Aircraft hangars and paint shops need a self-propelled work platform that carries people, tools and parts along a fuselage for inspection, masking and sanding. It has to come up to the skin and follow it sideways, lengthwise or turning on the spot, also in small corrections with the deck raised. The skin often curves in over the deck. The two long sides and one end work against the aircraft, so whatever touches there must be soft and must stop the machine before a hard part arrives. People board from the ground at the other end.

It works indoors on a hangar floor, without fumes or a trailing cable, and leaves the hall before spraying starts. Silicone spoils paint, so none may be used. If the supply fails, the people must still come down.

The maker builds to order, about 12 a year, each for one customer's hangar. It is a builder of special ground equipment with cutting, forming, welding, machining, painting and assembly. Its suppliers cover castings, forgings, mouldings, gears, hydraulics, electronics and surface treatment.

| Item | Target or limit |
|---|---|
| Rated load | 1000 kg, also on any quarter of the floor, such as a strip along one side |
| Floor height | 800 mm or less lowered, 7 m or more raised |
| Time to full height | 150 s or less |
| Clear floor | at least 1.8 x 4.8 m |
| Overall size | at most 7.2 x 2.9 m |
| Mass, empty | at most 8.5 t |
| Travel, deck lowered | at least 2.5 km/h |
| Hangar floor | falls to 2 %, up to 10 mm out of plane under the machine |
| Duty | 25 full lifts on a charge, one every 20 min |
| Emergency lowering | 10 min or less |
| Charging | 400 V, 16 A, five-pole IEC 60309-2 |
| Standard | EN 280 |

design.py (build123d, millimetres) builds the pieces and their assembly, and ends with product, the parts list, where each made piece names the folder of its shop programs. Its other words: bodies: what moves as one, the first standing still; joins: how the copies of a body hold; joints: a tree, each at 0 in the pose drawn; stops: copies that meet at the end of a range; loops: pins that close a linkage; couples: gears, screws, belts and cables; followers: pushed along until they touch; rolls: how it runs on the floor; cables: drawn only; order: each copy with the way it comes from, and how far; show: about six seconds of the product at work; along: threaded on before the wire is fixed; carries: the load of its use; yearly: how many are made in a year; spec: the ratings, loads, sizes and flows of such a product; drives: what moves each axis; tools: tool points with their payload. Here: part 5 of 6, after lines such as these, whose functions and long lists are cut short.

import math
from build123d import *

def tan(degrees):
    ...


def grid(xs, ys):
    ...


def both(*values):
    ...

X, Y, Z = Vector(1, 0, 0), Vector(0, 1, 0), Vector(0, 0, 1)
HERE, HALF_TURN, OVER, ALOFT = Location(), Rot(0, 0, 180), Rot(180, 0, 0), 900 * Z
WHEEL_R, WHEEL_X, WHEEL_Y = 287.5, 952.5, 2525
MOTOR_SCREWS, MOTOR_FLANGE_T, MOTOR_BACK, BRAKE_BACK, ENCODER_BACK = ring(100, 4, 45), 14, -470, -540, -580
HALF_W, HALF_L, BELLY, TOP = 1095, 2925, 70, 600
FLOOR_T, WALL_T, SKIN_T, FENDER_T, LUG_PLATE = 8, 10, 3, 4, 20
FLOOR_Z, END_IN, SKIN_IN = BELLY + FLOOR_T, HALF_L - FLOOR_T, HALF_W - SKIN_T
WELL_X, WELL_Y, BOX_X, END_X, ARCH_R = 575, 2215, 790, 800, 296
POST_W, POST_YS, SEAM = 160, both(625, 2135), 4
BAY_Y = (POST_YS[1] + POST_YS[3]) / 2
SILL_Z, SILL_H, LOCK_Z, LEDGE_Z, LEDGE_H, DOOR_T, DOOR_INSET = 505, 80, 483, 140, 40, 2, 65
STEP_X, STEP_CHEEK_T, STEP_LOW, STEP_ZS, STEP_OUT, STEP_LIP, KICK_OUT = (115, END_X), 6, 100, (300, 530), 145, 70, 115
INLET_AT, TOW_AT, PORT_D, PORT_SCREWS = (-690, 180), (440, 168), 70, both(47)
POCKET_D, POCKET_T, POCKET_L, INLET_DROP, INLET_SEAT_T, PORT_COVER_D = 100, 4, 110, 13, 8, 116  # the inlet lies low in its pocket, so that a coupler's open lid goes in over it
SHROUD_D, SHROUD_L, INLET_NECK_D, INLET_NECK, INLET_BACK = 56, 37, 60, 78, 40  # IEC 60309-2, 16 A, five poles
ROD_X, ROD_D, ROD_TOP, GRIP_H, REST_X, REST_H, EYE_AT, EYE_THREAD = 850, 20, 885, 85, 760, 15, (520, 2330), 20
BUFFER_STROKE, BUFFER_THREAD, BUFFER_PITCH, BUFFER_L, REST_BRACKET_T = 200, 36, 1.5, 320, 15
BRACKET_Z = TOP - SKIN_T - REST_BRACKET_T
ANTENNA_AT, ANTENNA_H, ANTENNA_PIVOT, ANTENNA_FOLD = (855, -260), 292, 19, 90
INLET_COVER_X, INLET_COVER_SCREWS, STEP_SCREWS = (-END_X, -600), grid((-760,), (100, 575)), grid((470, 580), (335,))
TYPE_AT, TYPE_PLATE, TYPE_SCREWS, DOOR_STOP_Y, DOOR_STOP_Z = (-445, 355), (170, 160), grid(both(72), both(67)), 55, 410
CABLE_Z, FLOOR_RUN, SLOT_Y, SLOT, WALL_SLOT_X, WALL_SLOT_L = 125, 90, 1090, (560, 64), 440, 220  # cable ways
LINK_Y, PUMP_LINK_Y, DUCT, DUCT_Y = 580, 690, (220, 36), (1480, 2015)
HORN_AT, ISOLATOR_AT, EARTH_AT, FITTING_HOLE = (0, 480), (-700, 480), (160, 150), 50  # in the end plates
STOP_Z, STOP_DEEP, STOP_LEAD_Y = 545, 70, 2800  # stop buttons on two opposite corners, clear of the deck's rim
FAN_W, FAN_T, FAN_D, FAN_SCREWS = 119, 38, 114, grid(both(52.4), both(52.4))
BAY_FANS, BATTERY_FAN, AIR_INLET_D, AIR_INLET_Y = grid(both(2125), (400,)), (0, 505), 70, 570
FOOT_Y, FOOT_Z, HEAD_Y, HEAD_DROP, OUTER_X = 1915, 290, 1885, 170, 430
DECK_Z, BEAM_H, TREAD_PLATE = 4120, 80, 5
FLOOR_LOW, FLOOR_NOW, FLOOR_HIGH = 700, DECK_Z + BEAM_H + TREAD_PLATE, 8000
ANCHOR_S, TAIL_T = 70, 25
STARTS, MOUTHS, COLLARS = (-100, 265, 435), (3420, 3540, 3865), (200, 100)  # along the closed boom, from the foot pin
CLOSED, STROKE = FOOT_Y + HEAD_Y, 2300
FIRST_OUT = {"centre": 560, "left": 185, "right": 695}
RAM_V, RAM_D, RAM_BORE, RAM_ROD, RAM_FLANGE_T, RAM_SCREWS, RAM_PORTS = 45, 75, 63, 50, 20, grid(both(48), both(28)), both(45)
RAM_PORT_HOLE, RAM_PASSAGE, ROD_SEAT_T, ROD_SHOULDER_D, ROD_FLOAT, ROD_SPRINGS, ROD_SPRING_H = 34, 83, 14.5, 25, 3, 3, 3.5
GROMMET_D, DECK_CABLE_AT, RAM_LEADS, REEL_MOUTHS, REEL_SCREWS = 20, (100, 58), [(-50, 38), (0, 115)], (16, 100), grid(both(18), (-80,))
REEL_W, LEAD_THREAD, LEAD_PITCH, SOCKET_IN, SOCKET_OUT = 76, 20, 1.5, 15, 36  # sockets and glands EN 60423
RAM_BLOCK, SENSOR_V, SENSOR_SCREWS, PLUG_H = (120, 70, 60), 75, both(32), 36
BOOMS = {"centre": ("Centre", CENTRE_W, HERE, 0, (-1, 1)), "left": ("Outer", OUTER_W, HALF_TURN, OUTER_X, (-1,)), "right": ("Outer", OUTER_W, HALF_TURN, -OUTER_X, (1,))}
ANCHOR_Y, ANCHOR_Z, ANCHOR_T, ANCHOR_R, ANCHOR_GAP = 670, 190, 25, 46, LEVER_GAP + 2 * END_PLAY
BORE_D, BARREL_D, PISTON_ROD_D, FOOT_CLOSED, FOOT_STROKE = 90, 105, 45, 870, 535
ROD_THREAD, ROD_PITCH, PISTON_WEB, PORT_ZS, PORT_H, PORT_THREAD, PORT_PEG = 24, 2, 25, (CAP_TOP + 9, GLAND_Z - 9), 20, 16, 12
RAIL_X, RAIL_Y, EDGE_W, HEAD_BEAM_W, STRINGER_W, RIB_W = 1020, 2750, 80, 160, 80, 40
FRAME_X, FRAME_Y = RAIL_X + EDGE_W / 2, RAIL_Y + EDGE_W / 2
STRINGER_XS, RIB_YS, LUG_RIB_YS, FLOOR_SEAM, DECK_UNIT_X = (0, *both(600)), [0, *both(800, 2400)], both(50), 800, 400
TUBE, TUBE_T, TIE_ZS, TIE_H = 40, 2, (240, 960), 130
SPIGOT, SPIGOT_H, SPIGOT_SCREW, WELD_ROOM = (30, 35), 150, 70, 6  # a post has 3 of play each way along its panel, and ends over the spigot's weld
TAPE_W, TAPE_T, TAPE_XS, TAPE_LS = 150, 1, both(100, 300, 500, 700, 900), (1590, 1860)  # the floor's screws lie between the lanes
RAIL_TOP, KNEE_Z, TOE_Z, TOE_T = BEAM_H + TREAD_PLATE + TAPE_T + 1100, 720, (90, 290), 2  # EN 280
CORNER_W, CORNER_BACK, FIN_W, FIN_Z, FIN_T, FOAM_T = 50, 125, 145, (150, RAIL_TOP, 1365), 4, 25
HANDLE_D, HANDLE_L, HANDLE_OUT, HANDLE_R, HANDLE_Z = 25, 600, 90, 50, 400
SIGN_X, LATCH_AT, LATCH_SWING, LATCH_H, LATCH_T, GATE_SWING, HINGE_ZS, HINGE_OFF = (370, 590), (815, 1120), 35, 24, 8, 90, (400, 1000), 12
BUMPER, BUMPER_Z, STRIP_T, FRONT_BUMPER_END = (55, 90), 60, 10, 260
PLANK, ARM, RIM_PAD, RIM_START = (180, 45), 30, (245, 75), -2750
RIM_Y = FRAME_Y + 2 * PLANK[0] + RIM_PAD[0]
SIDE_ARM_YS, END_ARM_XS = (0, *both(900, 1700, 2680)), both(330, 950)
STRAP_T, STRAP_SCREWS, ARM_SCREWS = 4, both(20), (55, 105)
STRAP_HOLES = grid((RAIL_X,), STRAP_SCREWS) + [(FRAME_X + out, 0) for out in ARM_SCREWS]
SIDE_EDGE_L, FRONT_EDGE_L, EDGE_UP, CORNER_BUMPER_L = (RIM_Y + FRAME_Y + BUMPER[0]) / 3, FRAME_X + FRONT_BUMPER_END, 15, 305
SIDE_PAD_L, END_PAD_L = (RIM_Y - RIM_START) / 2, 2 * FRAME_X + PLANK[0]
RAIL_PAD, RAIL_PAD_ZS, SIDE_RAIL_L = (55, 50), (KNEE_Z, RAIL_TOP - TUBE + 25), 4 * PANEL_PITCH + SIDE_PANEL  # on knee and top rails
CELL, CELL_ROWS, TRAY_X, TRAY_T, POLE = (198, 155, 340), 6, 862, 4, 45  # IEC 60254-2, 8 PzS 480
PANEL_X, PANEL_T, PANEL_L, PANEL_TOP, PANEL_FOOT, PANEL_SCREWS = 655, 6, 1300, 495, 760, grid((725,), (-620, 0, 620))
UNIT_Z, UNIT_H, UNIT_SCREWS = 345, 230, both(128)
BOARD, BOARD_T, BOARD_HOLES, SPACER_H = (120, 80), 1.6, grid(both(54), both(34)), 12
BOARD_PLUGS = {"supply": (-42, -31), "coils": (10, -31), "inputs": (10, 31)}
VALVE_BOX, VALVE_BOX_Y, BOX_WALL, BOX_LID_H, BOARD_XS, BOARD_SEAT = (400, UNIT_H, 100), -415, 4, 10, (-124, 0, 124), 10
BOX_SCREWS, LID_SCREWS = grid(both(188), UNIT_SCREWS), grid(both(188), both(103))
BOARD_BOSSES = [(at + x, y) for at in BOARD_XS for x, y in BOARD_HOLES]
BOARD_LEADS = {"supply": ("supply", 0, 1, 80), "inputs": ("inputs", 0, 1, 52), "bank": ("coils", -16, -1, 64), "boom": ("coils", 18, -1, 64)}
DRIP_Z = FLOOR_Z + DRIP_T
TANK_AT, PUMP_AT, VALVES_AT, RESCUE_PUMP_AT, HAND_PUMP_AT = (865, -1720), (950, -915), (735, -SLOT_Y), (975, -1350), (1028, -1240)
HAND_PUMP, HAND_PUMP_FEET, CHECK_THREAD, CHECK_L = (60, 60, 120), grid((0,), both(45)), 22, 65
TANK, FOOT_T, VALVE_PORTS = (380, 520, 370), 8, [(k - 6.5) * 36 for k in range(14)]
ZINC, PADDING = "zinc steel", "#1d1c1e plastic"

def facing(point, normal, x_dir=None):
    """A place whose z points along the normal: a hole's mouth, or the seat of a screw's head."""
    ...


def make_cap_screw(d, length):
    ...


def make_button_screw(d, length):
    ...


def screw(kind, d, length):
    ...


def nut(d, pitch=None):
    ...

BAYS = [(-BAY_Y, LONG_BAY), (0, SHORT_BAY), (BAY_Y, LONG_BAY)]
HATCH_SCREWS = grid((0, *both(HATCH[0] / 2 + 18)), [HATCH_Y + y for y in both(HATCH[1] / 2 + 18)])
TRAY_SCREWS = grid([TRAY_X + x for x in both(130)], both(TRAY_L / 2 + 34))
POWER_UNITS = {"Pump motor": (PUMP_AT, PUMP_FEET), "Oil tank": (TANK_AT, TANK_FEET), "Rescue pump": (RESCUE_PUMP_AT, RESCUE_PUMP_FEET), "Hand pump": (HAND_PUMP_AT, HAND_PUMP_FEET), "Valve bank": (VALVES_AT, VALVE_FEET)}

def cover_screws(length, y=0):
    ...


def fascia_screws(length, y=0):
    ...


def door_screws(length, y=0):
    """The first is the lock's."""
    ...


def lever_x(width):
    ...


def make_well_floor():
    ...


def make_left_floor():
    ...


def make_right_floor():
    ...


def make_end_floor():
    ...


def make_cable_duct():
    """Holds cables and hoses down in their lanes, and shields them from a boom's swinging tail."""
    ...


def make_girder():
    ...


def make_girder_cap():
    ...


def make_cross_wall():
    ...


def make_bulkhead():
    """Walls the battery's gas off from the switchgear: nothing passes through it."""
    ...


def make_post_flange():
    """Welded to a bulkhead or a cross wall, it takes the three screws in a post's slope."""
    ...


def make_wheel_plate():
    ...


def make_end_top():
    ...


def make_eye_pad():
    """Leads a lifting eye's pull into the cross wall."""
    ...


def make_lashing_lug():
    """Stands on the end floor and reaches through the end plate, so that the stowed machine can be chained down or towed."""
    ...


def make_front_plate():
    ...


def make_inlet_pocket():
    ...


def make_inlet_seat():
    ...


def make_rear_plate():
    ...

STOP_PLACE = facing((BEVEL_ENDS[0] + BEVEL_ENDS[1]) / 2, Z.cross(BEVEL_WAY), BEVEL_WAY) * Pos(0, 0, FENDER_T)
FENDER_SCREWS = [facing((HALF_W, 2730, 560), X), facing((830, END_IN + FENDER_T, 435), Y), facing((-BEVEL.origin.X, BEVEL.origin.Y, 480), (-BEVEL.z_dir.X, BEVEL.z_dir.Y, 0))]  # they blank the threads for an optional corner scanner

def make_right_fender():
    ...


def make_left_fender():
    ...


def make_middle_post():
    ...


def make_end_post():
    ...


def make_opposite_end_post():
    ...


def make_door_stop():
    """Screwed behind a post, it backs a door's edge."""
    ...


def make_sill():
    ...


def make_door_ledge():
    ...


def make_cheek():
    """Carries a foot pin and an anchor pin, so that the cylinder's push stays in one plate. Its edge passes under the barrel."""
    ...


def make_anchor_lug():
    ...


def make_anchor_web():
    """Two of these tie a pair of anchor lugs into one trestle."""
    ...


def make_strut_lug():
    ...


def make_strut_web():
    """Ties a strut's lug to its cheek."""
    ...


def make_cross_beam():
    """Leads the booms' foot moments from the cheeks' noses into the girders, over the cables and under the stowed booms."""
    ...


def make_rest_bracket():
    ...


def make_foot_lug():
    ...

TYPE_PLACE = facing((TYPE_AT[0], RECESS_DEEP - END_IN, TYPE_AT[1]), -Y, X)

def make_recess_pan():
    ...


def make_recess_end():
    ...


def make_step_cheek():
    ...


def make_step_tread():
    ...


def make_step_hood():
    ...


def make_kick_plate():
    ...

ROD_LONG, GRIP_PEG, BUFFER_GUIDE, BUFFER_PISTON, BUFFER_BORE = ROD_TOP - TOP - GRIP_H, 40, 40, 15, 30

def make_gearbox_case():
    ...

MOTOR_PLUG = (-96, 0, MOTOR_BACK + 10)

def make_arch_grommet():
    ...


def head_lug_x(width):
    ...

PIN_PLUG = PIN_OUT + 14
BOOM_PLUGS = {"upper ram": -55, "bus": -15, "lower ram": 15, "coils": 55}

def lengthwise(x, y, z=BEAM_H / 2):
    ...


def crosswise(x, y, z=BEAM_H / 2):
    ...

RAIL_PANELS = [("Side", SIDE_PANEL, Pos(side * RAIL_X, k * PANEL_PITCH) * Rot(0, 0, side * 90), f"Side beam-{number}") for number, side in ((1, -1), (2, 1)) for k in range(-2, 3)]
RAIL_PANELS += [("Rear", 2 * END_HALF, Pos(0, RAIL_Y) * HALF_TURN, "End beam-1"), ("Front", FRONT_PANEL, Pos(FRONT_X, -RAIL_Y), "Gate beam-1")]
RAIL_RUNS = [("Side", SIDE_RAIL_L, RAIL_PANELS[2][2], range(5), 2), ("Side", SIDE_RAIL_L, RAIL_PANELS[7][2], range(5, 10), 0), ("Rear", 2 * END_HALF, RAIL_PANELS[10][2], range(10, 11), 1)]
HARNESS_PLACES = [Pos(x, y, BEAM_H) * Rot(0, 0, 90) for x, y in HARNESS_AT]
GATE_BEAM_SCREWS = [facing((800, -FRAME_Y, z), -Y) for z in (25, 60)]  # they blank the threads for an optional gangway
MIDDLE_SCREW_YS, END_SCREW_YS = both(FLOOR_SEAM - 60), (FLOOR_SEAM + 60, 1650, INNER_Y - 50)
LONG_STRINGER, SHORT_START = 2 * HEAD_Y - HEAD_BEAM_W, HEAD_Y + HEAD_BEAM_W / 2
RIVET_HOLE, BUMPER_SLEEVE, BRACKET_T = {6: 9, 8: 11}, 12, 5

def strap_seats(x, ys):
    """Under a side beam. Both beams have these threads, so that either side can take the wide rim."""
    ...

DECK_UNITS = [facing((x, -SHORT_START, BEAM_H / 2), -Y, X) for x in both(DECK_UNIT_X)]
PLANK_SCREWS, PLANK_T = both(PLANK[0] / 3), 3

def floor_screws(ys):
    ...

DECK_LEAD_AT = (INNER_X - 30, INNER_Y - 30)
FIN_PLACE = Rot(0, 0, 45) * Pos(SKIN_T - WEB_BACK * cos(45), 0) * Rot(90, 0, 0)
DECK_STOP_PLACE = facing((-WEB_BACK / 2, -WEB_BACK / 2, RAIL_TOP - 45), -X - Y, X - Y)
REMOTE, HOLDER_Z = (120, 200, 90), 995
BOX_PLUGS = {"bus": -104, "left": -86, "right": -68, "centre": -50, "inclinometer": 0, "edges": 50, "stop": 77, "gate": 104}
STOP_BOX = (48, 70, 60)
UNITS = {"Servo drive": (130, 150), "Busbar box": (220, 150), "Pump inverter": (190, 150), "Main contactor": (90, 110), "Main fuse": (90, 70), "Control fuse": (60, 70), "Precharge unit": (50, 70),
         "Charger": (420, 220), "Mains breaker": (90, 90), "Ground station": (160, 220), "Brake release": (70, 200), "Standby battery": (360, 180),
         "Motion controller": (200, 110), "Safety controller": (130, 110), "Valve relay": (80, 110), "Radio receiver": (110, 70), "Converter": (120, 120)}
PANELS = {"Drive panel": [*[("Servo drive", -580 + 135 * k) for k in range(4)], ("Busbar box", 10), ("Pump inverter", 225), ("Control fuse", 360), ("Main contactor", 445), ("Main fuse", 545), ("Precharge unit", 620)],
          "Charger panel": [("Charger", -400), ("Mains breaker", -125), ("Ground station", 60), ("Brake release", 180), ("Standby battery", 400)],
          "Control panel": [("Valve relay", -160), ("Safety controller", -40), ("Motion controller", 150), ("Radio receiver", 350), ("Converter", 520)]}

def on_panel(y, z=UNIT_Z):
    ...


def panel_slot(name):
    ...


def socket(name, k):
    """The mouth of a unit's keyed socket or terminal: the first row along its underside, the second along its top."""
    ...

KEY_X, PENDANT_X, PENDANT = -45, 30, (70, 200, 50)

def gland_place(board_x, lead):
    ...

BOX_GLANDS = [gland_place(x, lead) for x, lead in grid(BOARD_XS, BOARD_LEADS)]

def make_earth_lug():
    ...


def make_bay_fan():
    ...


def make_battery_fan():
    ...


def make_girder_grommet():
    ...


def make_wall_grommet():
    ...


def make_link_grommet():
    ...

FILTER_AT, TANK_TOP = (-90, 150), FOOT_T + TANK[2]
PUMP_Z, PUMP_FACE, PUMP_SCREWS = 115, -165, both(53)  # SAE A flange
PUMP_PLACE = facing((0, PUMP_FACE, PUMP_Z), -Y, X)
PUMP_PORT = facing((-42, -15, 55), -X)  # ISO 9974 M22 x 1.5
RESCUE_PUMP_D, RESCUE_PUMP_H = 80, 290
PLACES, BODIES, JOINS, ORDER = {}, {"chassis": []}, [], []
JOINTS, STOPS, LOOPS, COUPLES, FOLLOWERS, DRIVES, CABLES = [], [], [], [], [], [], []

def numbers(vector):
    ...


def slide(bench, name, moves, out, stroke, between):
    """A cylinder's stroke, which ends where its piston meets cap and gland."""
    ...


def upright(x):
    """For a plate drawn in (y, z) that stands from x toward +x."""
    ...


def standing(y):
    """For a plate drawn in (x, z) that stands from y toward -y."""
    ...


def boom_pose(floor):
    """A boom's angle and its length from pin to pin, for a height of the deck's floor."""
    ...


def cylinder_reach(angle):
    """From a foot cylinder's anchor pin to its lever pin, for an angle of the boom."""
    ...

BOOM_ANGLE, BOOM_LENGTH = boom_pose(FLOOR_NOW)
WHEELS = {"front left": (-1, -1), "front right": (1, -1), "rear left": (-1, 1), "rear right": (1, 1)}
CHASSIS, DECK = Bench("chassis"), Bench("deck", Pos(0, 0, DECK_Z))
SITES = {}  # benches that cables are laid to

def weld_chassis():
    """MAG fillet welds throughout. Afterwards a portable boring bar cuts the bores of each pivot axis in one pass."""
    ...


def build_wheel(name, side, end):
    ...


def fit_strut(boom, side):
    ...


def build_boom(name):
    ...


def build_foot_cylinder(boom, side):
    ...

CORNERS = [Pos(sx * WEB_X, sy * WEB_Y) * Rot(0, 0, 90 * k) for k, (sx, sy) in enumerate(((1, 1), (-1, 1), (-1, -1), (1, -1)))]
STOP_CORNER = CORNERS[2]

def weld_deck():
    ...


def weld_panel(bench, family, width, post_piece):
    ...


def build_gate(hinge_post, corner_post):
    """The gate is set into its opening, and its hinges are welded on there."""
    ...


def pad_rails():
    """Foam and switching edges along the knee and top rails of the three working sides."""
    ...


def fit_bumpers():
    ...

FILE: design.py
def fit_out_deck(fins, corner_post):
    floors = (("End floor plate", HERE, END_SCREW_YS), ("End floor plate", HALF_TURN, END_SCREW_YS), ("Middle floor plate", HERE, MIDDLE_SCREW_YS))
    side_seats = [Pos(FRAME_X + PLANK[0] / 2 + x, y, ARM) for x, y in grid(PLANK_SCREWS, SIDE_ARM_YS)]
    end_seats = {middle: [Pos(x, middle + y, ARM) for x, y in grid(END_ARM_XS, PLANK_SCREWS)] for middle in (FRAME_Y + PLANK[0] / 2, FRAME_Y + 1.5 * PLANK[0])}
    DECK.put_all("Small rivet nut", sum(end_seats.values(), side_seats) + [turn * Pos(x, y, BEAM_H) for _, turn, ys in floors for x, y in floor_screws(ys)])
    for piece, turn, ys in floors:
        plate = DECK.at(turn).put(piece, Pos(0, 0, BEAM_H), Z, 12, [DECK.at(turn).way(-300 * Y), 1400 * Z])
        DECK.put_all(screw("Sunk", 6, 20), [turn * Pos(x, y, BEAM_H + TREAD_PLATE) for x, y in floor_screws(ys)])
        DECK.put_all(piece.replace("floor plate", "grit tape"), [turn * Pos(x, 0, BEAM_H + TREAD_PLATE) for x in TAPE_XS], 20, [DECK.at(turn).way(-300 * Y), 1400 * Z], glue=plate)
    DECK.put_all("Harness eye", [turn * place * Pos(0, 0, WELD_ROOM) for turn in (HERE, HALF_TURN) for place in HARNESS_PLACES])
    for k, (family, width, place, _) in enumerate(RAIL_PANELS):
        panel = DECK.aside(place)
        top, posts, *_ = weld_panel(panel, family, width, "Rail post")
        under = Pos(0, 0, RAIL_TOP - TUBE)
        if k == 2:
            panel.put("Tool hanger", Pos(100, 0) * under, -Z, weld=top)
        if family != "Side":
            panel.put("Label plate", Pos(275 if family == "Front" else -200, 0) * under * standing(0), -Z, weld=top)
            for x, tied in zip(both(width / 2 + 5), posts if family == "Rear" else posts[:1]):
                panel.put_all("Rail tie", [facing((x, TUBE / 2, z), Y, X) for z in TIE_ZS], weld=tied)
        if family == "Front":
            panel.put("Grab handle", facing(((width - TUBE) / 2, -TUBE / 2, HANDLE_Z), -Y, Z), weld=posts[1])
            shelf = Pos(TUBE + 85 - width / 2, TUBE / 2)
            holder = panel.put("Remote holder", shelf, Y, weld=top)
        DECK.fit(f"rail panel {k + 1}", panel, Z, SPIGOT_H, [panel.way(100 * Y), 1200 * Z])
        DECK.at(place).put_all(screw("Button", 8, 20), [facing((x, TUBE / 2, BEAM_H + SPIGOT_SCREW), Y) for x in both((width - TUBE) / 2)])
    DECK.put("Remote control", place * shelf * Pos(0, REMOTE[1] / 2 + 12, HOLDER_Z + BRACKET_T), travel=250, rests=holder)
    build_gate(posts[1], corner_post)

    side_plank = DECK.put("Side plank", lengthwise(FRAME_X + PLANK[0] / 2, 0, ARM), X, 400)
    DECK.put_all(screw("Button", 6, 16), [seat * Pos(0, 0, PLANK_T) for seat in side_seats])
    DECK.put("Plank cap", lengthwise(FRAME_X + PLANK[0] / 2, RIM_START, ARM), -Y, glue=side_plank)
    for middle, seats in end_seats.items():
        end_plank = DECK.put("End plank", crosswise(0, middle, ARM), Y, 500)
        DECK.put_all(screw("Button", 6, 16), [seat * Pos(0, 0, PLANK_T) for seat in seats])
    pad_z = ARM + PLANK[1] / 2
    rim_pieces = [("Side pad", "Long edge", lengthwise(FRAME_X + PLANK[0] + RIM_PAD[0] / 2, RIM_START + k * SIDE_PAD_L, pad_z), -RIM_PAD[0] / 2, side_plank) for k in (0, 1)]
    rim_pieces += [("End pad", "End edge", crosswise(-FRAME_X, RIM_Y - RIM_PAD[0] / 2, pad_z), RIM_PAD[0] / 2, end_plank)]
    for piece, edge, place, out, carrier in rim_pieces:
        rim_bench, way = DECK.at(place), X if out > 0 else -X
        pad = rim_bench.put(piece, HERE, way, glue=carrier)
        rim_bench.put(edge, Pos(out, 0) * (HERE if out > 0 else HALF_TURN), way, glue=pad)
    fit_bumpers()
    pad_rails()
    DECK.put_all("Arm strap", [Pos(0, y) * OVER for y in SIDE_ARM_YS])
    DECK.put_all(screw("Button", 6, 10), [Pos(x, y + step, -STRAP_T) * OVER for y in SIDE_ARM_YS for x, step in STRAP_HOLES])
    DECK.put_all(screw("Button", 6, 8), strap_seats(-RAIL_X, SIDE_ARM_YS) + GATE_BEAM_SCREWS)
    for place, carrier in zip(CORNERS, fins):
        guard = DECK.at(place * FIN_PLACE)
        pads = [guard.put("Guard pad", Pos(0, 0, z), X, 200, glue=carrier) for z in (FIN_T / 2, -FIN_T / 2 - FOAM_T)]
        guard.put("Corner edge", facing((FIN_W, FIN_Z[0], 0), Y, X), X, glue=pads)
    DECK.put("Gate switch", facing((RAIL_X - CORNER_BACK, TUBE / 2 - RAIL_Y, KNEE_Z - 64), Y, X), glue=corner_post)
    for piece, place in zip(("Inclinometer", "Deck box"), DECK_UNITS):
        DECK.put(piece, place, -Z)
        DECK.put_all(screw("Cap", 5, 12), [place * Pos(x, 0, 4) for x in SENSOR_SCREWS], 60, [-200 * Z])
    web = DECK.at(STOP_CORNER * DECK_STOP_PLACE)
    web.put("Deck stop", travel=100, then=[ALOFT])
    web.put_all(screw("Cap", 5, 8), [Pos(x, 0, 4) for x in SENSOR_SCREWS], 100, [ALOFT])


SIDES = (CHASSIS, CHASSIS.at(HALF_TURN))
PANEL_BAYS = {"Control panel": SIDES[0].at(Pos(0, BAY_Y)), "Charger panel": SIDES[1].at(Pos(0, BAY_Y)), "Drive panel": SIDES[1].at(Pos(0, -BAY_Y))}
CELL_PLACES = [Pos(TRAY_X + side * CELL[0] / 2, side * (k - (CELL_ROWS - 1) / 2) * CELL[1], FLOOR_Z + TRAY_T) * (HERE if side > 0 else HALF_TURN) for side in (1, -1) for k in range(CELL_ROWS)]
REAR_FITTINGS = {piece: facing((x, HALF_L, z), Y, X) for piece, (x, z) in (("Sounder", HORN_AT), ("Isolator", ISOLATOR_AT))}
PENDANT_PLACE = on_panel(dict(PANELS["Charger panel"])["Ground station"]) * Pos(PENDANT_X, 0, UNITS["Ground station"][1])
POCKET_PLACE = facing((INLET_AT[0], -END_IN, INLET_AT[1]), Y, X)
INLET_PLACE = POCKET_PLACE * Pos(0, INLET_DROP, POCKET_L + INLET_SEAT_T)


def flanged(piece, place, travel=100, then=()):
    CHASSIS.put(piece, place, None, travel, then)
    CHASSIS.put_all(screw("Button", 6, 10), [place * Pos(x, 0, 4) for x in PORT_SCREWS], travel, then)


def line_bays():
    for side in SIDES:
        for piece, ys in (("Girder grommet", both(SLOT_Y)), ("Link grommet", both(LINK_Y, PUMP_LINK_Y))):
            side.put_all(piece, [facing((WELL_X + WALL_T, y, CABLE_Z), -X, Y) for y in ys], 30, [ALOFT])
        side.put_all("Wall grommet", [facing((x, WELL_Y + WALL_T, CABLE_Z), -Y, X) for x in both(WALL_SLOT_X)], 30, [ALOFT])
        side.put("Arch grommet", facing((-BOX_X, STOP_LEAD_Y, STOP_Z), X), None, 500, [side.way(-200 * Y), ALOFT])
        for y, z in (*BAY_FANS, BATTERY_FAN):
            seat, out = side.at(facing((WELL_X + WALL_T, y, z), X, Y)), [side.way(math.copysign(2 * POST_W, -y) * Y), ALOFT]
            seat.put("Bay fan" if y else "Battery fan", then=out)
            seat.put_all(screw("Cap", 4, 45), [Pos(*at, FAN_T) for at in FAN_SCREWS], 100, out)
    earth = CHASSIS.at(facing((EARTH_AT[0], -END_IN, EARTH_AT[1]), Y, X))  # on a spot that is masked from the paint
    earth.put("Earth lug", travel=200, then=[ALOFT])
    earth.put(screw("Cap", 6, 8), Pos(0, 0, 1), travel=200, then=[ALOFT])


def fit_valve_box():
    seat = PANEL_BAYS["Control panel"].at(on_panel(VALVE_BOX_Y))
    box = SITES["valve box"] = seat.aside()
    box.put("Valve box")
    box.put_all("Cable gland", BOX_GLANDS)
    box.put_all("Board spacer", [Pos(*at, BOARD_SEAT) for at in BOARD_BOSSES], 120)
    box.put_all("Valve board", [Pos(x, 0, BOARD_SEAT + SPACER_H) for x in BOARD_XS], 120)
    box.put_all(screw("Cap", 3, 6), [Pos(*at, BOARD_SEAT + SPACER_H + BOARD_T) for at in BOARD_BOSSES], 120)
    seat.fit("valve box", box, Y, 500)
    seat.put_all(screw("Cap", 6, 10), [Pos(*at, BOX_WALL) for at in BOX_SCREWS], 300, [ALOFT])
    seat.put("Valve box lid", Pos(0, 0, VALVE_BOX[2]), then=[ALOFT])
    seat.put_all(screw("Cap", 6, 20), [Pos(*at, VALVE_BOX[2] + BOX_LID_H) for at in LID_SCREWS], 100, [ALOFT])


def fill_bays():
    for k, side in enumerate(SIDES):
        battery = side.aside()
        tray = battery.put("Battery tray", Pos(TRAY_X, 0, FLOOR_Z))
        for turn in (HERE, HALF_TURN):
            battery.at(Pos(TRAY_X, 0, FLOOR_Z) * turn).put("Tray end", HERE, Y, weld=tray)
        for place in CELL_PLACES:
            battery.put("Battery cell", place, travel=420, rests=tray)
        side.fit(f"battery {k + 1}", battery, Z, 600)
        side.put_all(screw("Cap", 8, 12), [Pos(x, y, FLOOR_Z + TRAY_T) for x, y in TRAY_SCREWS])
    for name, bay in PANEL_BAYS.items():
        bay.put(name, travel=600)
        bay.put("Panel grommet", panel_slot(name) * Pos(0, 0, -PANEL_T), None, 30, [ALOFT])
        bay.put_all(screw("Cap", 8, 14), [Pos(x, y, FLOOR_Z + PANEL_T) for x, y in PANEL_SCREWS])
        bay.step([bay.copy(piece, on_panel(y)) for piece, y in PANELS[name]], Z, 500)
        bay.put_all(screw("Cap", 6, 10), [on_panel(y, UNIT_Z + z) * Pos(0, 0, 4) for _, y in PANELS[name] for z in UNIT_SCREWS], 300, [ALOFT])
    PANEL_BAYS["Charger panel"].put("Ground pendant", PENDANT_PLACE, Z, 500, magnet="Ground station-1")
    fit_valve_box()
    CHASSIS.put("Drip tray", travel=600)
    pump = CHASSIS.aside(Pos(*PUMP_AT, DRIP_Z))
    pump.put("Pump motor")
    pump.put("Gear pump", PUMP_PLACE)
    pump.put_all(screw("Cap", 10, 30), [PUMP_PLACE * Pos(x, 0, 12) for x in PUMP_SCREWS])
    pump.put("Check valve", PUMP_PLACE * PUMP_PORT)
    CHASSIS.fit("pump set", pump, Z, 600)
    for piece, (at, feet) in POWER_UNITS.items():
        seat = CHASSIS.at(Pos(*at, DRIP_Z))
        if piece != "Pump motor":
            seat.put(piece, travel=600)
        seat.put_all(screw("Cap", 8, 20), [Pos(x, y, FOOT_T) for x, y in feet])
    flanged("Return filter", Pos(*TANK_AT, DRIP_Z) * Pos(*FILTER_AT, TANK_TOP), 350)
    flanged("Charging inlet", INLET_PLACE, 140, [-INLET_AT[0] * X, ALOFT])
    for piece, place in REAR_FITTINGS.items():
        flanged(piece, place)
    for turn in (HERE, HALF_TURN):
        flanged("Stop button", turn * STOP_PLACE)


def fit_buffers():
    for name, (side, end) in WHEELS.items():
        seat, body = CHASSIS.at(Pos(side * ROD_X, end * POST_YS[-1], TOP)), f"{name} buffer"
        case, rod = seat.step([seat.copy("Buffer case"), seat.at(body=body).copy("Buffer rod")], Z, BUFFER_L + 20)
        seat.at(body=body).put("Rod grip", Pos(0, 0, ROD_LONG), press=rod)
        slide(seat, body, body, BUFFER_STROKE, BUFFER_STROKE, [rod, case])


def fit_antenna_cover(side):
    cover = side.aside()
    cover.put("Antenna cover")
    seat = cover.at(Pos(*ANTENNA_AT, TOP) * HALF_TURN)
    pivot = seat.at(Pos(0, 0, ANTENNA_PIVOT))
    parts = seat.step([seat.copy("Antenna foot"), pivot.at(body="antenna").copy("Antenna")])
    seat.put(nut(12), Pos(0, 0, -SKIN_T) * OVER)
    side.fit("cover with antenna", cover)
    pivot.joint("antenna", "hinge", "antenna", -X, range=[0, ANTENNA_FOLD])
    STOPS.extend({"joint": "antenna", "at": end, "between": parts} for end in (0, ANTENNA_FOLD))


def close_chassis():
    fit_buffers()
    for side in SIDES:
        for y in POST_YS[2:]:
            side.put("Deck rest", Pos(REST_X, y, TOP))
            side.put(nut(10), Pos(REST_X, y, BRACKET_Z) * OVER, None, 25, [side.way(math.copysign(POST_W, -y) * Y), ALOFT])
        side.put_all("Lashing eye", [Pos(x, EYE_AT[1], TOP) for x in both(EYE_AT[0])])
        side.put("Hatch", Pos(0, 0, TOP))
        side.put_all(screw("Button", 8, 12), [Pos(x, y, TOP + SKIN_T) for x, y in HATCH_SCREWS])
        side.put_all(screw("Button", 6, 8), FENDER_SCREWS)
        for y, length in BAYS:
            if y or side is CHASSIS:
                side.put("Bay cover" if y else "Battery cover", Pos(0, y))
            else:
                fit_antenna_cover(side)
            side.put_all(screw("Button", 8, 12), cover_screws(length, y) + fascia_screws(length, y))
            side.put("Louvred door" if y else "Battery door", Pos(0, y) * upright(SKIN_IN))
            lock, *fixings = door_screws(length, y)
            side.put("Door lock", facing(lock.position, X, Z))
            by_hand = side.point(0, y, 0)[1] < 0  # the doors to the ground station and the hand pump open without a tool
            side.put_all("Thumb screw" if by_hand else screw("Button", 8, 12), fixings)
    front = CHASSIS.at(standing(-HALF_L))
    front.put("Inlet cover")
    front.put_all(screw("Button", 8, 12), [Pos(*at, DOOR_T) for at in INLET_COVER_SCREWS] + [Pos(*at) for at in STEP_SCREWS], 200)
    front.put("Inlet cap", Pos(*INLET_AT), press="Front plate-1")
    flanged("Port cover", facing((TOW_AT[0], -HALF_L - KICK_OUT, TOW_AT[1]), -Y, X))
    CHASSIS.put("Type plate", TYPE_PLACE)
    CHASSIS.put_all(screw("Button", 5, 6), [TYPE_PLACE * Pos(*at, 1) for at in TYPE_SCREWS])


def build():
    weld_chassis()
    line_bays()
    wheels = [build_wheel(name, *corner) for name, corner in WHEELS.items()]
    lever_sides = [(name, side) for name, (*_, levers) in BOOMS.items() for side in levers]
    for name, side in lever_sides:
        fit_strut(name, side)
    swing = [build_boom(name) for name in BOOMS][0]
    for name, side in lever_sides:
        build_foot_cylinder(name, side)
    fill_bays()
    close_chassis()
    heads = {name: SITES[name][2].at(Pos(0, 0, CLOSED)) for name in BOOMS}
    heads["centre"].joint("centre head", "hinge", "deck", X, range=swing)
    heads["left"].loop("deck", X)
    heads["right"].loop("deck", X)
    fit_out_deck(*weld_deck())
    return wheels


ROLLING = build()


# ---------------------------------------------------------------- cables and hoses
PLUS, MINUS, SERVO_LEAD, SIGNAL, HOSE = "red rubber", "black rubber", "orange rubber", "grey rubber", "black rubber"
OVERHEAD_Z, UPPER_RUN, RAMP, LOOP_Z, CABLE_BEND = 510, 103, 110, 205, 3.5
BOOM_LANES = {"bus": -15, "coils": 20, "deck": 90}  # in a duct, beside the hoses


def lay(d, finish, *corners):
    """A cable by its corners, (x, y, z) on the chassis or (bench, x, y, z). Each is rounded to CABLE_BEND diameters."""
    corners = [c for c, after in zip(corners, (*corners[1:], ())) if tuple(c) != tuple(after)]
    benches = [c[0] if len(c) == 4 else CHASSIS for c in corners]
    points = [Vector(bench.point(*c[-3:])) for bench, c in zip(benches, corners)]
    ways = [(b - a).normalized() for a, b in zip(points, points[1:])]
    through = []
    for bench, point, before, after in zip(benches, points, ways[:1] + ways, ways + ways[-1:]):
        reach = CABLE_BEND * d * tan(before.get_angle(after) / 2)
        for spot, way in ((point - before * reach, before), (point + after * reach, after)):
            if not through or (spot - Vector(through[-1][1])).length > 1:
                through.append([bench.body, numbers(spot), numbers(way)])
    CABLES.append({"d": d, "finish": finish, "through": through})


def join_up(d, finish, first, second):
    lay(d, finish, *first, *second[::-1])


def plug(unit, k, z=None, number=0, run=None):
    """A unit's socket and the corner over or under it; with 'run', on across the bay to that far from the machine's middle."""
    bay, y = [(PANEL_BAYS[name], y) for name, units in PANELS.items() for piece, y in units if piece == unit][number]
    x, y, mouth_z = bay.point(*(on_panel(y) * socket(unit, k)).position)
    z = z or (CABLE_Z if mouth_z < UNIT_Z else OVERHEAD_Z)
    return [(x, y, mouth_z), (x, y, z)] + ([(math.copysign(run, x), y, z)] if run else [])


def leave(corners, x, y=None):
    """From a bay through its slot or hole at y, to the lane x of the well."""
    start_x, start_y, _ = corners[-1]
    return corners + [(start_x, start_y, CABLE_Z), (start_x, y or start_y, CABLE_Z), (x, y or start_y, CABLE_Z)]


def to_middle(corners, y):
    """On along the well's floor, to where the lane crosses between the cheeks."""
    x, start, _ = corners[-1]
    return corners + [(x, start - math.copysign(RAMP + 10, start), FLOOR_RUN), (x, y, FLOOR_RUN)]


def by_link(corners, hole_y, x, y):
    """From a bay through the round hole beside a cross beam, and on under the beam."""
    return leave(corners, math.copysign(WELL_X - 15, x), hole_y) + [(x, hole_y, FLOOR_RUN), (x, y, FLOOR_RUN)]


def to_end_box(corners, end, y, z=FLOOR_RUN):
    """On along the well's floor, under a duct and through a cross wall."""
    x, start, _ = corners[-1]
    return corners + [(x, start + end * RAMP, z), (x, end * (WELL_Y - RAMP - 20), z), (x, end * (WELL_Y - 20), CABLE_Z), (x, end * y, CABLE_Z)]


def from_boom(name, u, v, lane, y):
    """Out of a boom's open tail, down an upright slack loop, and back through the duct in a lane of its own."""
    _, _, turn, x, _ = BOOMS[name]
    x, far, _ = CHASSIS.at(turn).point(x + lane, WELL_Y - 30, 0)
    return [(SITES[name][0], u, v, -60), (x, far, LOOP_Z), (x, far, FLOOR_RUN), (x, y, FLOOR_RUN)]


def lay_reel(name, stage, at, finish):
    """A reel's lead, up to the connector on this stage's tail plate. Gives the point where the fixed cable goes on."""
    outer, inner = SITES[name][stage - 1:stage + 1]
    reel, plate = STARTS[1] if stage == 2 else ANCHOR_S + TAIL_T, STARTS[stage] - TAIL_T
    lay(8, finish, (outer, *at, reel + REEL_MOUTHS[1]), (inner, *at, plate - SOCKET_OUT))
    return inner, *at, plate + SOCKET_IN


def from_fan(side, y, z):
    return [(side * (WELL_X + WALL_T + FAN_T / 2), y, z - FAN_W / 2)]


def from_stop(end, lane, y):
    """From a corner's stop button through the wheel plate and the end box, and along the well to y."""
    corner = SIDES[end < 0]
    back, on = [corner.at(STOP_PLACE).point(0, 0, -deep) for deep in (STOP_DEEP, STOP_DEEP + 25)]
    x, cross_y = -end * (WELL_X + 25), 2770
    wall = [(corner, -out, STOP_LEAD_Y, STOP_Z) for out in (BOX_X + 100, abs(x))]
    return [back, on, *wall, (x, end * cross_y, CABLE_Z), *to_end_box([(lane, y, FLOOR_RUN)], end, cross_y)[::-1]]


def lay_battery():
    pole_z, last = FLOOR_Z + TRAY_T + CELL[2] + 22, (CELL_ROWS - 1) / 2 * CELL[1] + POLE
    inner, outer = [TRAY_X + x for x in both(CELL[0] / 2)]
    for side in (-1, 1):
        lay(20, MINUS, (side * (inner + 15), -last, pole_z - 10), (side * (outer - 15), -last, pole_z - 10))
        for x, k in grid((inner, outer), range(1, CELL_ROWS)):
            lay(20, MINUS, *[(side * x, (k - CELL_ROWS / 2) * CELL[1] + y, pole_z - 10) for y in both(CELL[1] / 2 - POLE - 15)])

    def from_pole(x, y):
        return [(x, last, pole_z), (x, last, pole_z + 75), (x + math.copysign(40, x), y, pole_z + 75)]

    near, far = [LINK_Y + shift for shift in both(11)]
    join_up(20, MINUS, *[by_link(from_pole(side * inner, near), near, side * 440, 385) for side in (-1, 1)])
    join_up(20, MINUS, by_link(from_pole(outer, far), far, 400, 450), to_middle(leave(plug("Busbar box", 7), -335), 450))
    join_up(20, PLUS, leave(from_pole(-outer, far), -480), leave(plug("Main fuse", 1), -480))
    for unit, k, lane, x in (("Main fuse", 0, -418, 12), ("Main contactor", 3, -442, -12)):
        pole = ISOLATOR_AT[0] + x
        lay(20, PLUS, *to_end_box(leave(plug(unit, k), lane), 1, 2730 + x), (pole, 2730 + x, CABLE_Z), (pole, 2730 + x, ISOLATOR_AT[1]), (pole, HALF_L - 80, ISOLATOR_AT[1]))


def lay_charger():
    for k, finish, unit, into, lane in ((0, PLUS, "Main fuse", 2, -539), (1, MINUS, "Busbar box", 6, -528)):
        join_up(10, finish, to_middle(leave(plug("Charger", k), lane), 0), to_middle(leave(plug(unit, into), lane), 0))
    join_up(14, MINUS, plug("Mains breaker", 7, 530), plug("Charger", 7, 530))
    x, y, z = CHASSIS.at(INLET_PLACE).point(0, 0, INLET_BACK)
    lay(14, MINUS, *to_end_box(leave(plug("Mains breaker", 0), -526), -1, -y - 55), (x, y + 55, z), (x, y, z))
    lay(5, "#9acd32 rubber", (x + INLET_NECK_D / 2, y - 20, z), (x + 90, y - 20, EARTH_AT[1]), *[(EARTH_AT[0] - back, 3.5 - END_IN, EARTH_AT[1]) for back in (600, 20)])
    for (y, z), source in zip(BAY_FANS, (plug("Charger", 6, 565, run=670), plug("Control fuse", 5, 565))):
        x = from_fan(-1, y, z)[0][0]
        lay(5, MINUS, *source, (source[-1][0], y, 565), (x, y, 565), (x, y, z + FAN_W / 2))
    for k, (y, z) in enumerate(BAY_FANS):
        join_up(5, MINUS, by_link(from_fan(1, y, z), math.copysign(PUMP_LINK_Y + 24, y), 505, 20 + 8 * k), to_middle(leave(plug("Control fuse", 1 + k), -548 - 6 * k), 20 + 8 * k))
    join_up(5, MINUS, leave(from_fan(-1, *BATTERY_FAN), -550, -LINK_Y - 10), leave(plug("Charger", 4, run=900), -550, -880))
    join_up(5, MINUS, by_link(from_fan(1, *BATTERY_FAN), -LINK_Y, 512, -450), to_middle(leave(plug("Charger", 5, run=900), -548, -975), -450))


def lay_drives():
    for d, finish, k, unit, into, z in ((20, PLUS, 12, "Main contactor", 4, 580), (18, PLUS, 13, "Pump inverter", 6, 557), (18, MINUS, 14, "Pump inverter", 5, 535)):
        join_up(d, finish, plug("Busbar box", k, z), plug(unit, into, z))
    join_up(7, PLUS, plug("Main contactor", 2, 185, run=790), plug("Precharge unit", 0, 185, run=790))
    join_up(7, PLUS, plug("Precharge unit", 4, 500), plug("Busbar box", 15, 500, run=690))
    join_up(5, SIGNAL, plug("Pump inverter", 4, 490, run=820), plug("Servo drive", 7, 490, 3, 820))
    for number, (name, (side, end)) in enumerate(WHEELS.items()):
        hub, k = SITES[name], 3 - number
        join_up(11, PLUS, plug("Busbar box", 8 + k, 510 + 15 * k), plug("Servo drive", 6, 510 + 15 * k, number))
        join_up(11, MINUS, plug("Busbar box", k, 180 - 12 * k, run=690), plug("Servo drive", 1, 180 - 12 * k, number, 690))
        if k:
            join_up(5, SIGNAL, plug("Servo drive", 7, 490, number), plug("Servo drive", 4, 490, number + 1))
        leads = ((20, SERVO_LEAD, plug("Servo drive", 3, None, number, 912 + 22 * k), 1198 - 44 * k, 65, FLOOR_RUN, MOTOR_PLUG),
                 (8, "green rubber", plug("Servo drive", 0, None, number, 830 + 10 * k), 1262 - 10 * k, 81, FLOOR_RUN, (0, 0, ENCODER_BACK - 14)),
                 (5, SIGNAL, plug("Brake release", k, run=920 + 8 * k), 8 * k - 1205, 32, UPPER_RUN, (50, 0, BRAKE_BACK)))
        for d, finish, source, y, lane, z, mouth in leads:
            x, cross_y = side * (280 - 3 * d), WHEEL_Y - 215 + lane
            corners = to_end_box(leave(source, side * lane - OUTER_X, y), end, cross_y, z)
            lay(d, finish, *corners, (x, end * cross_y, CABLE_Z), (x, *hub.point(*mouth)[1:]), (hub, *mouth))
    for k, step in enumerate((-1, 0, 1), 1):
        x, y, box_y = PUMP_AT[0] + 28 * step, 16 * step - PUMP_LINK_Y, PUMP_AT[1] + 100
        motor = [(x, box_y, DRIP_Z + PUMP_Z + 120), (x, box_y, 400), (x, y, 400)]
        join_up(15, SERVO_LEAD, by_link(motor, y, 348 + 16 * step, 70 + 16 * step), to_middle(leave(plug("Pump inverter", k), -402 - 16 * step), 70 + 16 * step))

def lay_controls():
    def from_left(lane, corners, slot=None):
        return lambda _, y: to_middle(leave(corners, -lane, slot), y)

    def from_box(name):
        return lambda _, y: [(SITES[name][0], BOOM_PLUGS["bus"], SENSOR_V, ANCHOR_S - PLUG_H), *from_boom(name, BOOM_PLUGS["bus"], SENSOR_V, BOOM_LANES["bus"], y)]

    def from_deck(_, y):
        return [(SITES["centre"][0], *DECK_CABLE_AT, ANCHOR_S + TAIL_T + REEL_MOUTHS[0]), *from_boom("centre", *DECK_CABLE_AT, BOOM_LANES["deck"], y)]

    def from_antenna(_, y):
        return by_link([(-ANTENNA_AT[0], at, z) for at, z in ((-ANTENNA_AT[1], TOP - 20), (-ANTENNA_AT[1], OVERHEAD_Z), (10 - LINK_Y, OVERHEAD_Z))], 10 - LINK_Y, -461, y)

    def from_rescue_pump(shift):
        x, y = RESCUE_PUMP_AT[0] + shift, RESCUE_PUMP_AT[1]
        top = [(x, y, DRIP_Z + RESCUE_PUMP_H), (x, y, 450 + shift), (WELL_X + 60, y + 45 + shift, 450 + shift)]
        return lambda lane, y: to_middle(leave(top, lane), y)

    # What comes to the control bay through the well, lane by lane outward. Each way is given up to its lane and the y where it crosses.
    feeds = [(7, PLUS, from_left(460, plug("Control fuse", 0)), "Converter", 0), (7, MINUS, from_left(469, plug("Busbar box", 5)), "Converter", 1),
             (10, MINUS, from_left(428, plug("Standby battery", 0), -1300), "Converter", 2), (10, MINUS, from_left(439, plug("Standby battery", 1, run=875), -1285), "Valve relay", 0),
             (8, SIGNAL, from_left(479, plug("Main contactor", 0)), "Safety controller", 0), (8, SIGNAL, from_left(519, plug("Pump inverter", 0)), "Safety controller", 1),
             (5, SIGNAL, from_left(554, plug("Charger", 2)), "Safety controller", 7), (8, SIGNAL, from_left(400, plug("Ground station", 0), -1270), "Safety controller", 8),
             (8, MINUS, from_deck, "Safety controller", 2), (5, MINUS, from_antenna, "Radio receiver", 0),
             *[(6, SIGNAL, from_box(name), "Motion controller", k) for k, name in enumerate(("right", "left", "centre"))],
             (5, SIGNAL, from_rescue_pump(20), "Safety controller", 9), (8, SIGNAL, lambda lane, y: from_stop(-1, lane, y), "Safety controller", 10),
             (5, SIGNAL, from_left(312, plug("Precharge unit", 3, run=810), 885), "Safety controller", 5)]
    for k, (d, finish, way, unit, into) in enumerate(feeds):
        lane, y, slot = 335 + 11 * k, 110 + 12 * k, 868 + 11 * k + 40 * (k // 9)
        join_up(d, finish, way(lane, y), to_middle(leave(plug(unit, into, run=820 + 11 * k), lane, slot), y))
    join_up(14, MINUS, from_rescue_pump(-20)(522, -420), to_middle(leave(plug("Standby battery", 2, run=900), -335, -1325), -420))
    join_up(8, SIGNAL, leave(plug("Safety controller", 3), 510, 1280), from_stop(1, 510, 1280 + RAMP))
    lay(8, SIGNAL, *to_end_box(leave(plug("Safety controller", 4, run=790), 490, 1295), 1, 2755), (HORN_AT[0], 2755, CABLE_Z), (HORN_AT[0], 2755, HORN_AT[1]), (HORN_AT[0], HALF_L - 45, HORN_AT[1]))
    join_up(7, PLUS, plug("Main contactor", 1, 170), plug("Control fuse", 3, 170))
    join_up(7, MINUS, plug("Standby battery", 4), plug("Brake release", 7))
    x, y, z = PANEL_BAYS["Charger panel"].at(PENDANT_PLACE).point(0, -PENDANT[1] / 2, PENDANT[2] / 2)
    lay(8, MINUS, *plug("Ground station", 3, 170), (x, y, 170), (x, y, z))
    for unit, out, after, into in (("Valve relay", 7, "Safety controller", 6), ("Safety controller", 11, "Motion controller", 4), ("Motion controller", 7, "Radio receiver", 4)):
        join_up(6, SIGNAL, plug(unit, out, 495), plug(after, into, 495))


def lay_valves():
    for k, (name, board_x) in enumerate(zip(BOOMS, BOARD_XS)):
        def header(lead, z):
            """From the board out to its gland's height, and through the gland."""
            (x, _, out), y = gland_place(board_x, lead).position, BOARD_PLUGS[BOARD_LEADS[lead][0]][1]
            mouth, front = [SITES["valve box"].point(x, y, h) for h in (BOARD_SEAT + SPACER_H + BOARD_T, out)]
            return [mouth, front, (*front[:2], z)]

        join_up(7, MINUS, header("supply", 570 - 8 * k), plug("Valve relay", 6 - k, 570 - 8 * k))
        join_up(7, SIGNAL, header("inputs", 540 - 8 * k), plug("Motion controller", (6, 6, 5)[k], 540 - 8 * k))
        bank_y = VALVES_AT[1] + VALVE_PORTS[2 + 4 * k]
        bank = [(VALVES_AT[0], bank_y, DRIP_Z + 175), (VALVES_AT[0], bank_y, DRIP_Z + 225), (WELL_X + 50, bank_y + 18, DRIP_Z + 225)]
        join_up(10, SIGNAL, *[to_middle(leave(corners, 546 - 11 * k), 0) for corners in (header("bank", CABLE_Z), bank)])

        base, middle, _ = SITES[name]

        def box(which, s=0):
            return [(base, BOOM_PLUGS[which], SENSOR_V, at) for at in (ANCHOR_S - PLUG_H, s)]

        (low, high), plate, lead_s = RAM_LEADS, ANCHOR_S + TAIL_T, ROD_SEAT_T + 40
        tops, cross_y = [v + RAM_BLOCK[1] / 2 for v in both(RAM_V)], 345 - 12 * k
        to_board = to_middle(leave(header("boom", CABLE_Z), (324, 315, OUTER_X - BOOM_LANES["coils"])[k]), cross_y)
        join_up(8, SIGNAL, box("coils") + from_boom(name, BOOM_PLUGS["coils"], SENSOR_V, BOOM_LANES["coils"], cross_y), to_board)
        join_up(8, SIGNAL, [(base, low[0], tops[0], plate + lead_s), (base, *low, plate + lead_s), (base, *low, 0)], box("lower ram"))
        join_up(8, SIGNAL, [(base, *high, plate + REEL_MOUTHS[0]), (base, *high, 0)], box("upper ram"))
        lay(8, SIGNAL, lay_reel(name, 1, high, SIGNAL), (middle, *high, STARTS[1] + lead_s), (middle, high[0], tops[1], STARTS[1] + lead_s))


def lay_deck():
    _, middle, top = SITES["centre"]
    face, under = -SHORT_START - PLUG_H, -4

    def socket_at(x, out=50, z=under):
        return [(DECK, x, face, BEAM_H / 2), (DECK, x, face - out, BEAM_H / 2), (DECK, x, face - out, z)]

    def from_box(which, x, out=50, z=under):
        return socket_at(DECK_UNIT_X + BOX_PLUGS[which], out, z) + [(DECK, x, face - out, z)]

    x, v = DECK_CABLE_AT
    lay(8, MINUS, lay_reel("centre", 1, DECK_CABLE_AT, MINUS), (middle, x, v, STARTS[1] + REEL_MOUTHS[0]))
    join_up(8, MINUS, [lay_reel("centre", 2, DECK_CABLE_AT, MINUS), (top, x, v, MOUTHS[2] + 60)], from_box("bus", x, 50, -45))
    join_up(5, MINUS, from_box("inclinometer", -DECK_UNIT_X, 90), socket_at(-DECK_UNIT_X, 90))
    for name, (_, width, turn, x, _) in BOOMS.items():
        inward = -1 if x > 0 else 1
        (tip, y, _), (clear, *_) = [DECK.at(turn).point(x + inward * (head_lug_x(width) + LUG_PLATE + PIN_PLUG + more), -HEAD_Y, 0) for more in (0, 45)]
        lane = math.copysign(STRINGER_W / 2 + 5, tip) if x else clear
        join_up(5, MINUS, [(DECK, tip, y, -HEAD_DROP), (DECK, clear, y, -HEAD_DROP), (DECK, clear, y, under), (DECK, lane, y, under)], from_box(name, lane, BOX_PLUGS[name] / 2 + 105))
    (x, y), switch = DECK_LEAD_AT, (RAIL_X - CORNER_BACK, TUBE / 2 + 7 - RAIL_Y)
    lay(5, MINUS, *from_box("gate", x), (DECK, x, -y, under), (DECK, x, -y, TOE_Z[0] + 30), (DECK, *switch, TOE_Z[1]), (DECK, *switch, KNEE_Z - 94))
    lay(5, MINUS, *from_box("stop", -x, 175), (DECK, -x, -y, under), (DECK, -x, -y, DECK_STOP_PLACE.position.Z - STOP_BOX[1] / 2))

    # The switching edges are wired in series, round the deck, to an end resistor.
    tips = [DECK.at(place * FIN_PLACE).point(FIN_W + STRIP_T / 2, FIN_Z[0], 0)[:2] for place in CORNERS]
    left, front, right, rear = -FRAME_X - BUMPER[0] - 5, -FRAME_Y - BUMPER[0] - 5, FRAME_X + PLANK[0] + RIM_PAD[0] + 5, RIM_Y + 5
    bumper_z, pad_z, over = BUMPER_Z + EDGE_UP, ARM + PLANK[1] / 2, FIN_Z[0] - 30
    start = FRONT_BUMPER_END - 20
    lay(5, MINUS, *from_box("edges", start, 190), (DECK, start, front, under), (DECK, start, front, bumper_z))
    for a, b in (((20 - FRAME_X, front, bumper_z), (*tips[2], FIN_Z[0])), ((left, 60 - FRAME_Y, bumper_z), (*tips[2], FIN_Z[0])), ((left, FRAME_Y - 60, bumper_z), (*tips[1], FIN_Z[0])),
                 ((left, RIM_Y - 40, bumper_z), (20 - FRAME_X, rear, pad_z)), ((tips[0][0], rear, pad_z), (*tips[0], FIN_Z[0])), ((right, tips[0][1], pad_z), (*tips[0], FIN_Z[0])), ((right, RIM_START + 100, pad_z), (*tips[3], FIN_Z[0]))):
        z = over if bumper_z in (a[2], b[2]) else pad_z + RIM_PAD[1] / 2 + 8
        lay(4, MINUS, (DECK, *a), (DECK, *a[:2], z), (DECK, *b[:2], z), (DECK, *b))
    for x, y, z in [(left, RIM_Y - k * SIDE_EDGE_L, bumper_z) for k in (2, 1)] + [(right, RIM_START + SIDE_PAD_L, pad_z)]:
        lay(4, MINUS, (DECK, x, y - 6, z), (DECK, x, y + 4, z))

    # Those on the rails of a side are looped in at one corner: out along the knee rail and back along the top rail.
    edge_y, lead_y, (knee_z, top_z) = -TUBE / 2 - RAIL_PAD[0] - STRIP_T / 2, -TUBE / 2 - 8, RAIL_PAD_ZS
    for _, length, place, _, corner in RAIL_RUNS:
        rails, end = DECK.at(place), length / 2
        for rail_z, beyond, low in ((knee_z, end + 25, over), (top_z, end + 37, over + 8)):
            lay(4, MINUS, (DECK, *tips[corner], FIN_Z[0]), (DECK, *tips[corner], low), (rails, beyond, lead_y, low), (rails, beyond, lead_y, rail_z), (rails, beyond, edge_y, rail_z), (rails, end - 10, edge_y, rail_z))
        lay(4, MINUS, (rails, 10 - end, edge_y, knee_z), (rails, -end - 25, edge_y, knee_z), (rails, -end - 25, lead_y, knee_z), (rails, -end - 25, lead_y, top_z), (rails, -end - 25, edge_y, top_z), (rails, 10 - end, edge_y, top_z))


def lay_hoses():
    ports = iter(enumerate(VALVE_PORTS[::-1]))

    def from_bank(lane=None):
        """To the middle of the well, or only to the lane of a duct on the bank's own side."""
        k, y = next(ports)
        y += VALVES_AT[1]
        corners = [(VALVES_AT[0] - 54, y, CABLE_Z), (lane or 530 - 15 * k, y, CABLE_Z)]
        return corners + [(lane, y - RAMP, FLOOR_RUN)] if lane else to_middle(corners, -16 * k - 200)

    port_v = BARREL_D / 2 + PORT_H + 14
    for name in ("right", "left", "centre"):
        _, width, turn, x, levers = BOOMS[name]
        base, middle, _ = SITES[name]
        for side in levers:
            barrel = SITES[name, side]
            lay(10, ZINC, (barrel, 0, port_v, PORT_ZS[0] + 24), (barrel, 0, port_v, PORT_ZS[1] - 14))
            for u in both(12):
                foot, run = CHASSIS.at(turn).point(x + side * lever_x(width) + u, ANCHOR_Y - 60, FLOOR_RUN), from_bank()
                join_up(14, HOSE, [(barrel, u, port_v, PORT_ZS[0] - 24), (barrel, u, port_v, -45), foot, (foot[0], *run[-1][1:])], run)
        for u in RAM_PORTS:
            run, flange = from_bank(OUTER_X - u if name == "right" else None), STARTS[1] - TAIL_T - RAM_FLANGE_T
            join_up(14, HOSE, [(base, u, -RAM_V, ANCHOR_S + TAIL_T + ROD_SEAT_T), *from_boom(name, u, -RAM_V, u, run[-1][1])], run)
            lay(10, ZINC, (middle, u, -RAM_V, flange), (middle, u, -RAM_V, flange - 45), (middle, u, RAM_V, flange - 45), (middle, u, RAM_V, STARTS[1] + ROD_SEAT_T))
    tank, bank, pump_end, pump_z = TANK_AT[1] + TANK[1] / 2, VALVES_AT[0] + 40, PUMP_AT[1] + PUMP_FACE - 105, DRIP_Z + PUMP_Z
    lay(30, HOSE, (900, tank, 160), (900, tank + 130, 160), (PUMP_AT[0], pump_end - 45, pump_z), (PUMP_AT[0], pump_end, pump_z))
    outlet = CHASSIS.at(Pos(*PUMP_AT, DRIP_Z) * PUMP_PLACE * PUMP_PORT).point(0, 0, CHECK_L)
    lay(18, HOSE, outlet, (bank, *outlet[1:]))
    head = (TANK_AT[0] + FILTER_AT[0], TANK_AT[1] + FILTER_AT[1] + 35, DRIP_Z + TANK_TOP + 35)
    lay(18, HOSE, (bank, tank + 150, 160), (bank + 80, tank + 150, 160), (bank + 80, tank + 150, head[2]), (head[0], tank, head[2]), head)
    for (x, y), r in ((RESCUE_PUMP_AT, RESCUE_PUMP_D / 2), (HAND_PUMP_AT, HAND_PUMP[0] / 2)):
        lay(14, HOSE, (x, tank, 120), (x, y - r, 120))
        lay(14, HOSE, (x - r, y, 112), (bank, y, 112))


lay_battery()
lay_charger()
lay_drives()
lay_controls()
lay_valves()
lay_deck()
lay_hoses()


def lift(floors, seconds):
    steps = []
    for floor in floors:
        angle, length = boom_pose(floor)
        now, more = BOOM_LENGTH - CLOSED, length - BOOM_LENGTH
        move = {f"{name} stage 1": more * (first / now if more < 0 else (STROKE - first) / (2 * STROKE - now)) for name, first in FIRST_OUT.items()}
        push = cylinder_reach(angle).length - cylinder_reach(BOOM_ANGLE).length
        move |= {"centre stage 2": more - move["centre stage 1"], "centre cylinder 1": push, "left cylinder": push}
        steps.append({"move": {joint: round(value, 3) for joint, value in move.items()}, "seconds": round(seconds / len(floors), 2), "steady": True})
    return steps


LOWER_FLOORS, UPPER_FLOORS = [FLOOR_LOW, 1000, 1500, 2100, 2800, 3500], [FLOOR_NOW, 4900, 5600, 6300, 7000, 7600, FLOOR_HIGH]
SHOW = [*lift(LOWER_FLOORS[::-1], 1.2), {"move": {"latch": LATCH_SWING}, "seconds": 0.2}, {"move": {"gate": 80}, "seconds": 0.4}, {"move": {"gate": 0}, "seconds": 0.4}, {"move": {"latch": 0}, "seconds": 0.2},
        {"move": {"roll": 1200}, "seconds": 1.2}, *lift(LOWER_FLOORS[1:] + UPPER_FLOORS, 3)]


def copies(name, piece):
    return [place * piece for place in PLACES[name]]


if __name__ == "__main__":
    assembly = Compound(children=[
        *copies("Well floor", make_well_floor()),  # Well floor
        *copies("Right floor", make_right_floor()),  # Right floor
        *copies("Left floor", make_left_floor()),  # Left floor
        *copies("Girder", make_girder()),  # Girder
        *copies("Cross wall", make_cross_wall()),  # Cross wall
        *copies("Cross beam", make_cross_beam()),  # Cross beam
        *copies("Cheek", make_cheek()),  # Cheek
        *copies("Anchor lug", make_anchor_lug()),  # Anchor lug
        *copies("Anchor web", make_anchor_web()),  # Anchor web
        *copies("Strut web", make_strut_web()),  # Strut web
        *copies("Strut lug", make_strut_lug()),  # Strut lug
        *copies("Foot lug", make_foot_lug()),  # Foot lug
        *copies("Cable duct", make_cable_duct()),  # Cable duct
        *copies("Bulkhead", make_bulkhead()),  # Bulkhead
        *copies("Post flange", make_post_flange()),  # Post flange
        *copies("Girder cap", make_girder_cap()),  # Girder cap
        *copies("Rest bracket", make_rest_bracket()),  # Rest bracket
        *copies("Sill", make_sill()),  # Sill
        *copies("Door ledge", make_door_ledge()),  # Door ledge
        *copies("Middle post", make_middle_post()),  # Middle post
        *copies("Opposite end post", make_opposite_end_post()),  # Opposite end post
        *copies("End post", make_end_post()),  # End post
        *copies("Button screw M8x12", make_button_screw(8, 12)),  # Button screw M8x12
        *copies("Door stop", make_door_stop()),  # Door stop
        *copies("Button screw M6x10", make_button_screw(6, 10)),  # Button screw M6x10
        *copies("Button screw M6x8", make_button_screw(6, 8)),  # Button screw M6x8
        *copies("End floor", make_end_floor()),  # End floor
        *copies("Wheel plate", make_wheel_plate()),  # Wheel plate
        *copies("Lashing lug", make_lashing_lug()),  # Lashing lug
        *copies("Rear plate", make_rear_plate()),  # Rear plate
        *copies("Eye pad", make_eye_pad()),  # Eye pad
        *copies("End top", make_end_top()),  # End top
        *copies("Right fender", make_right_fender()),  # Right fender
        *copies("Left fender", make_left_fender()),  # Left fender
        *copies("Front plate", make_front_plate()),  # Front plate
        *copies("Inlet pocket", make_inlet_pocket()),  # Inlet pocket
        *copies("Inlet seat", make_inlet_seat()),  # Inlet seat
        *copies("Recess pan", make_recess_pan()),  # Recess pan
        *copies("Recess end", make_recess_end()),  # Recess end
        *copies("Step cheek", make_step_cheek()),  # Step cheek
        *copies("Kick plate", make_kick_plate()),  # Kick plate
        *copies("Step tread", make_step_tread()),  # Step tread
        *copies("Step hood", make_step_hood()),  # Step hood
        *copies("Girder grommet", make_girder_grommet()),  # Girder grommet
        *copies("Link grommet", make_link_grommet()),  # Link grommet
        *copies("Wall grommet", make_wall_grommet()),  # Wall grommet
        *copies("Arch grommet", make_arch_grommet()),  # Arch grommet
        *copies("Bay fan", make_bay_fan()),  # Bay fan
        *copies("Cap screw M4x45", make_cap_screw(4, 45)),  # Cap screw M4x45
        *copies("Battery fan", make_battery_fan()),  # Battery fan
        *copies("Earth lug", make_earth_lug()),  # Earth lug
        *copies("Cap screw M6x8", make_cap_screw(6, 8)),  # Cap screw M6x8
        *copies("Gearbox case", make_gearbox_case()),  # Gearbox case
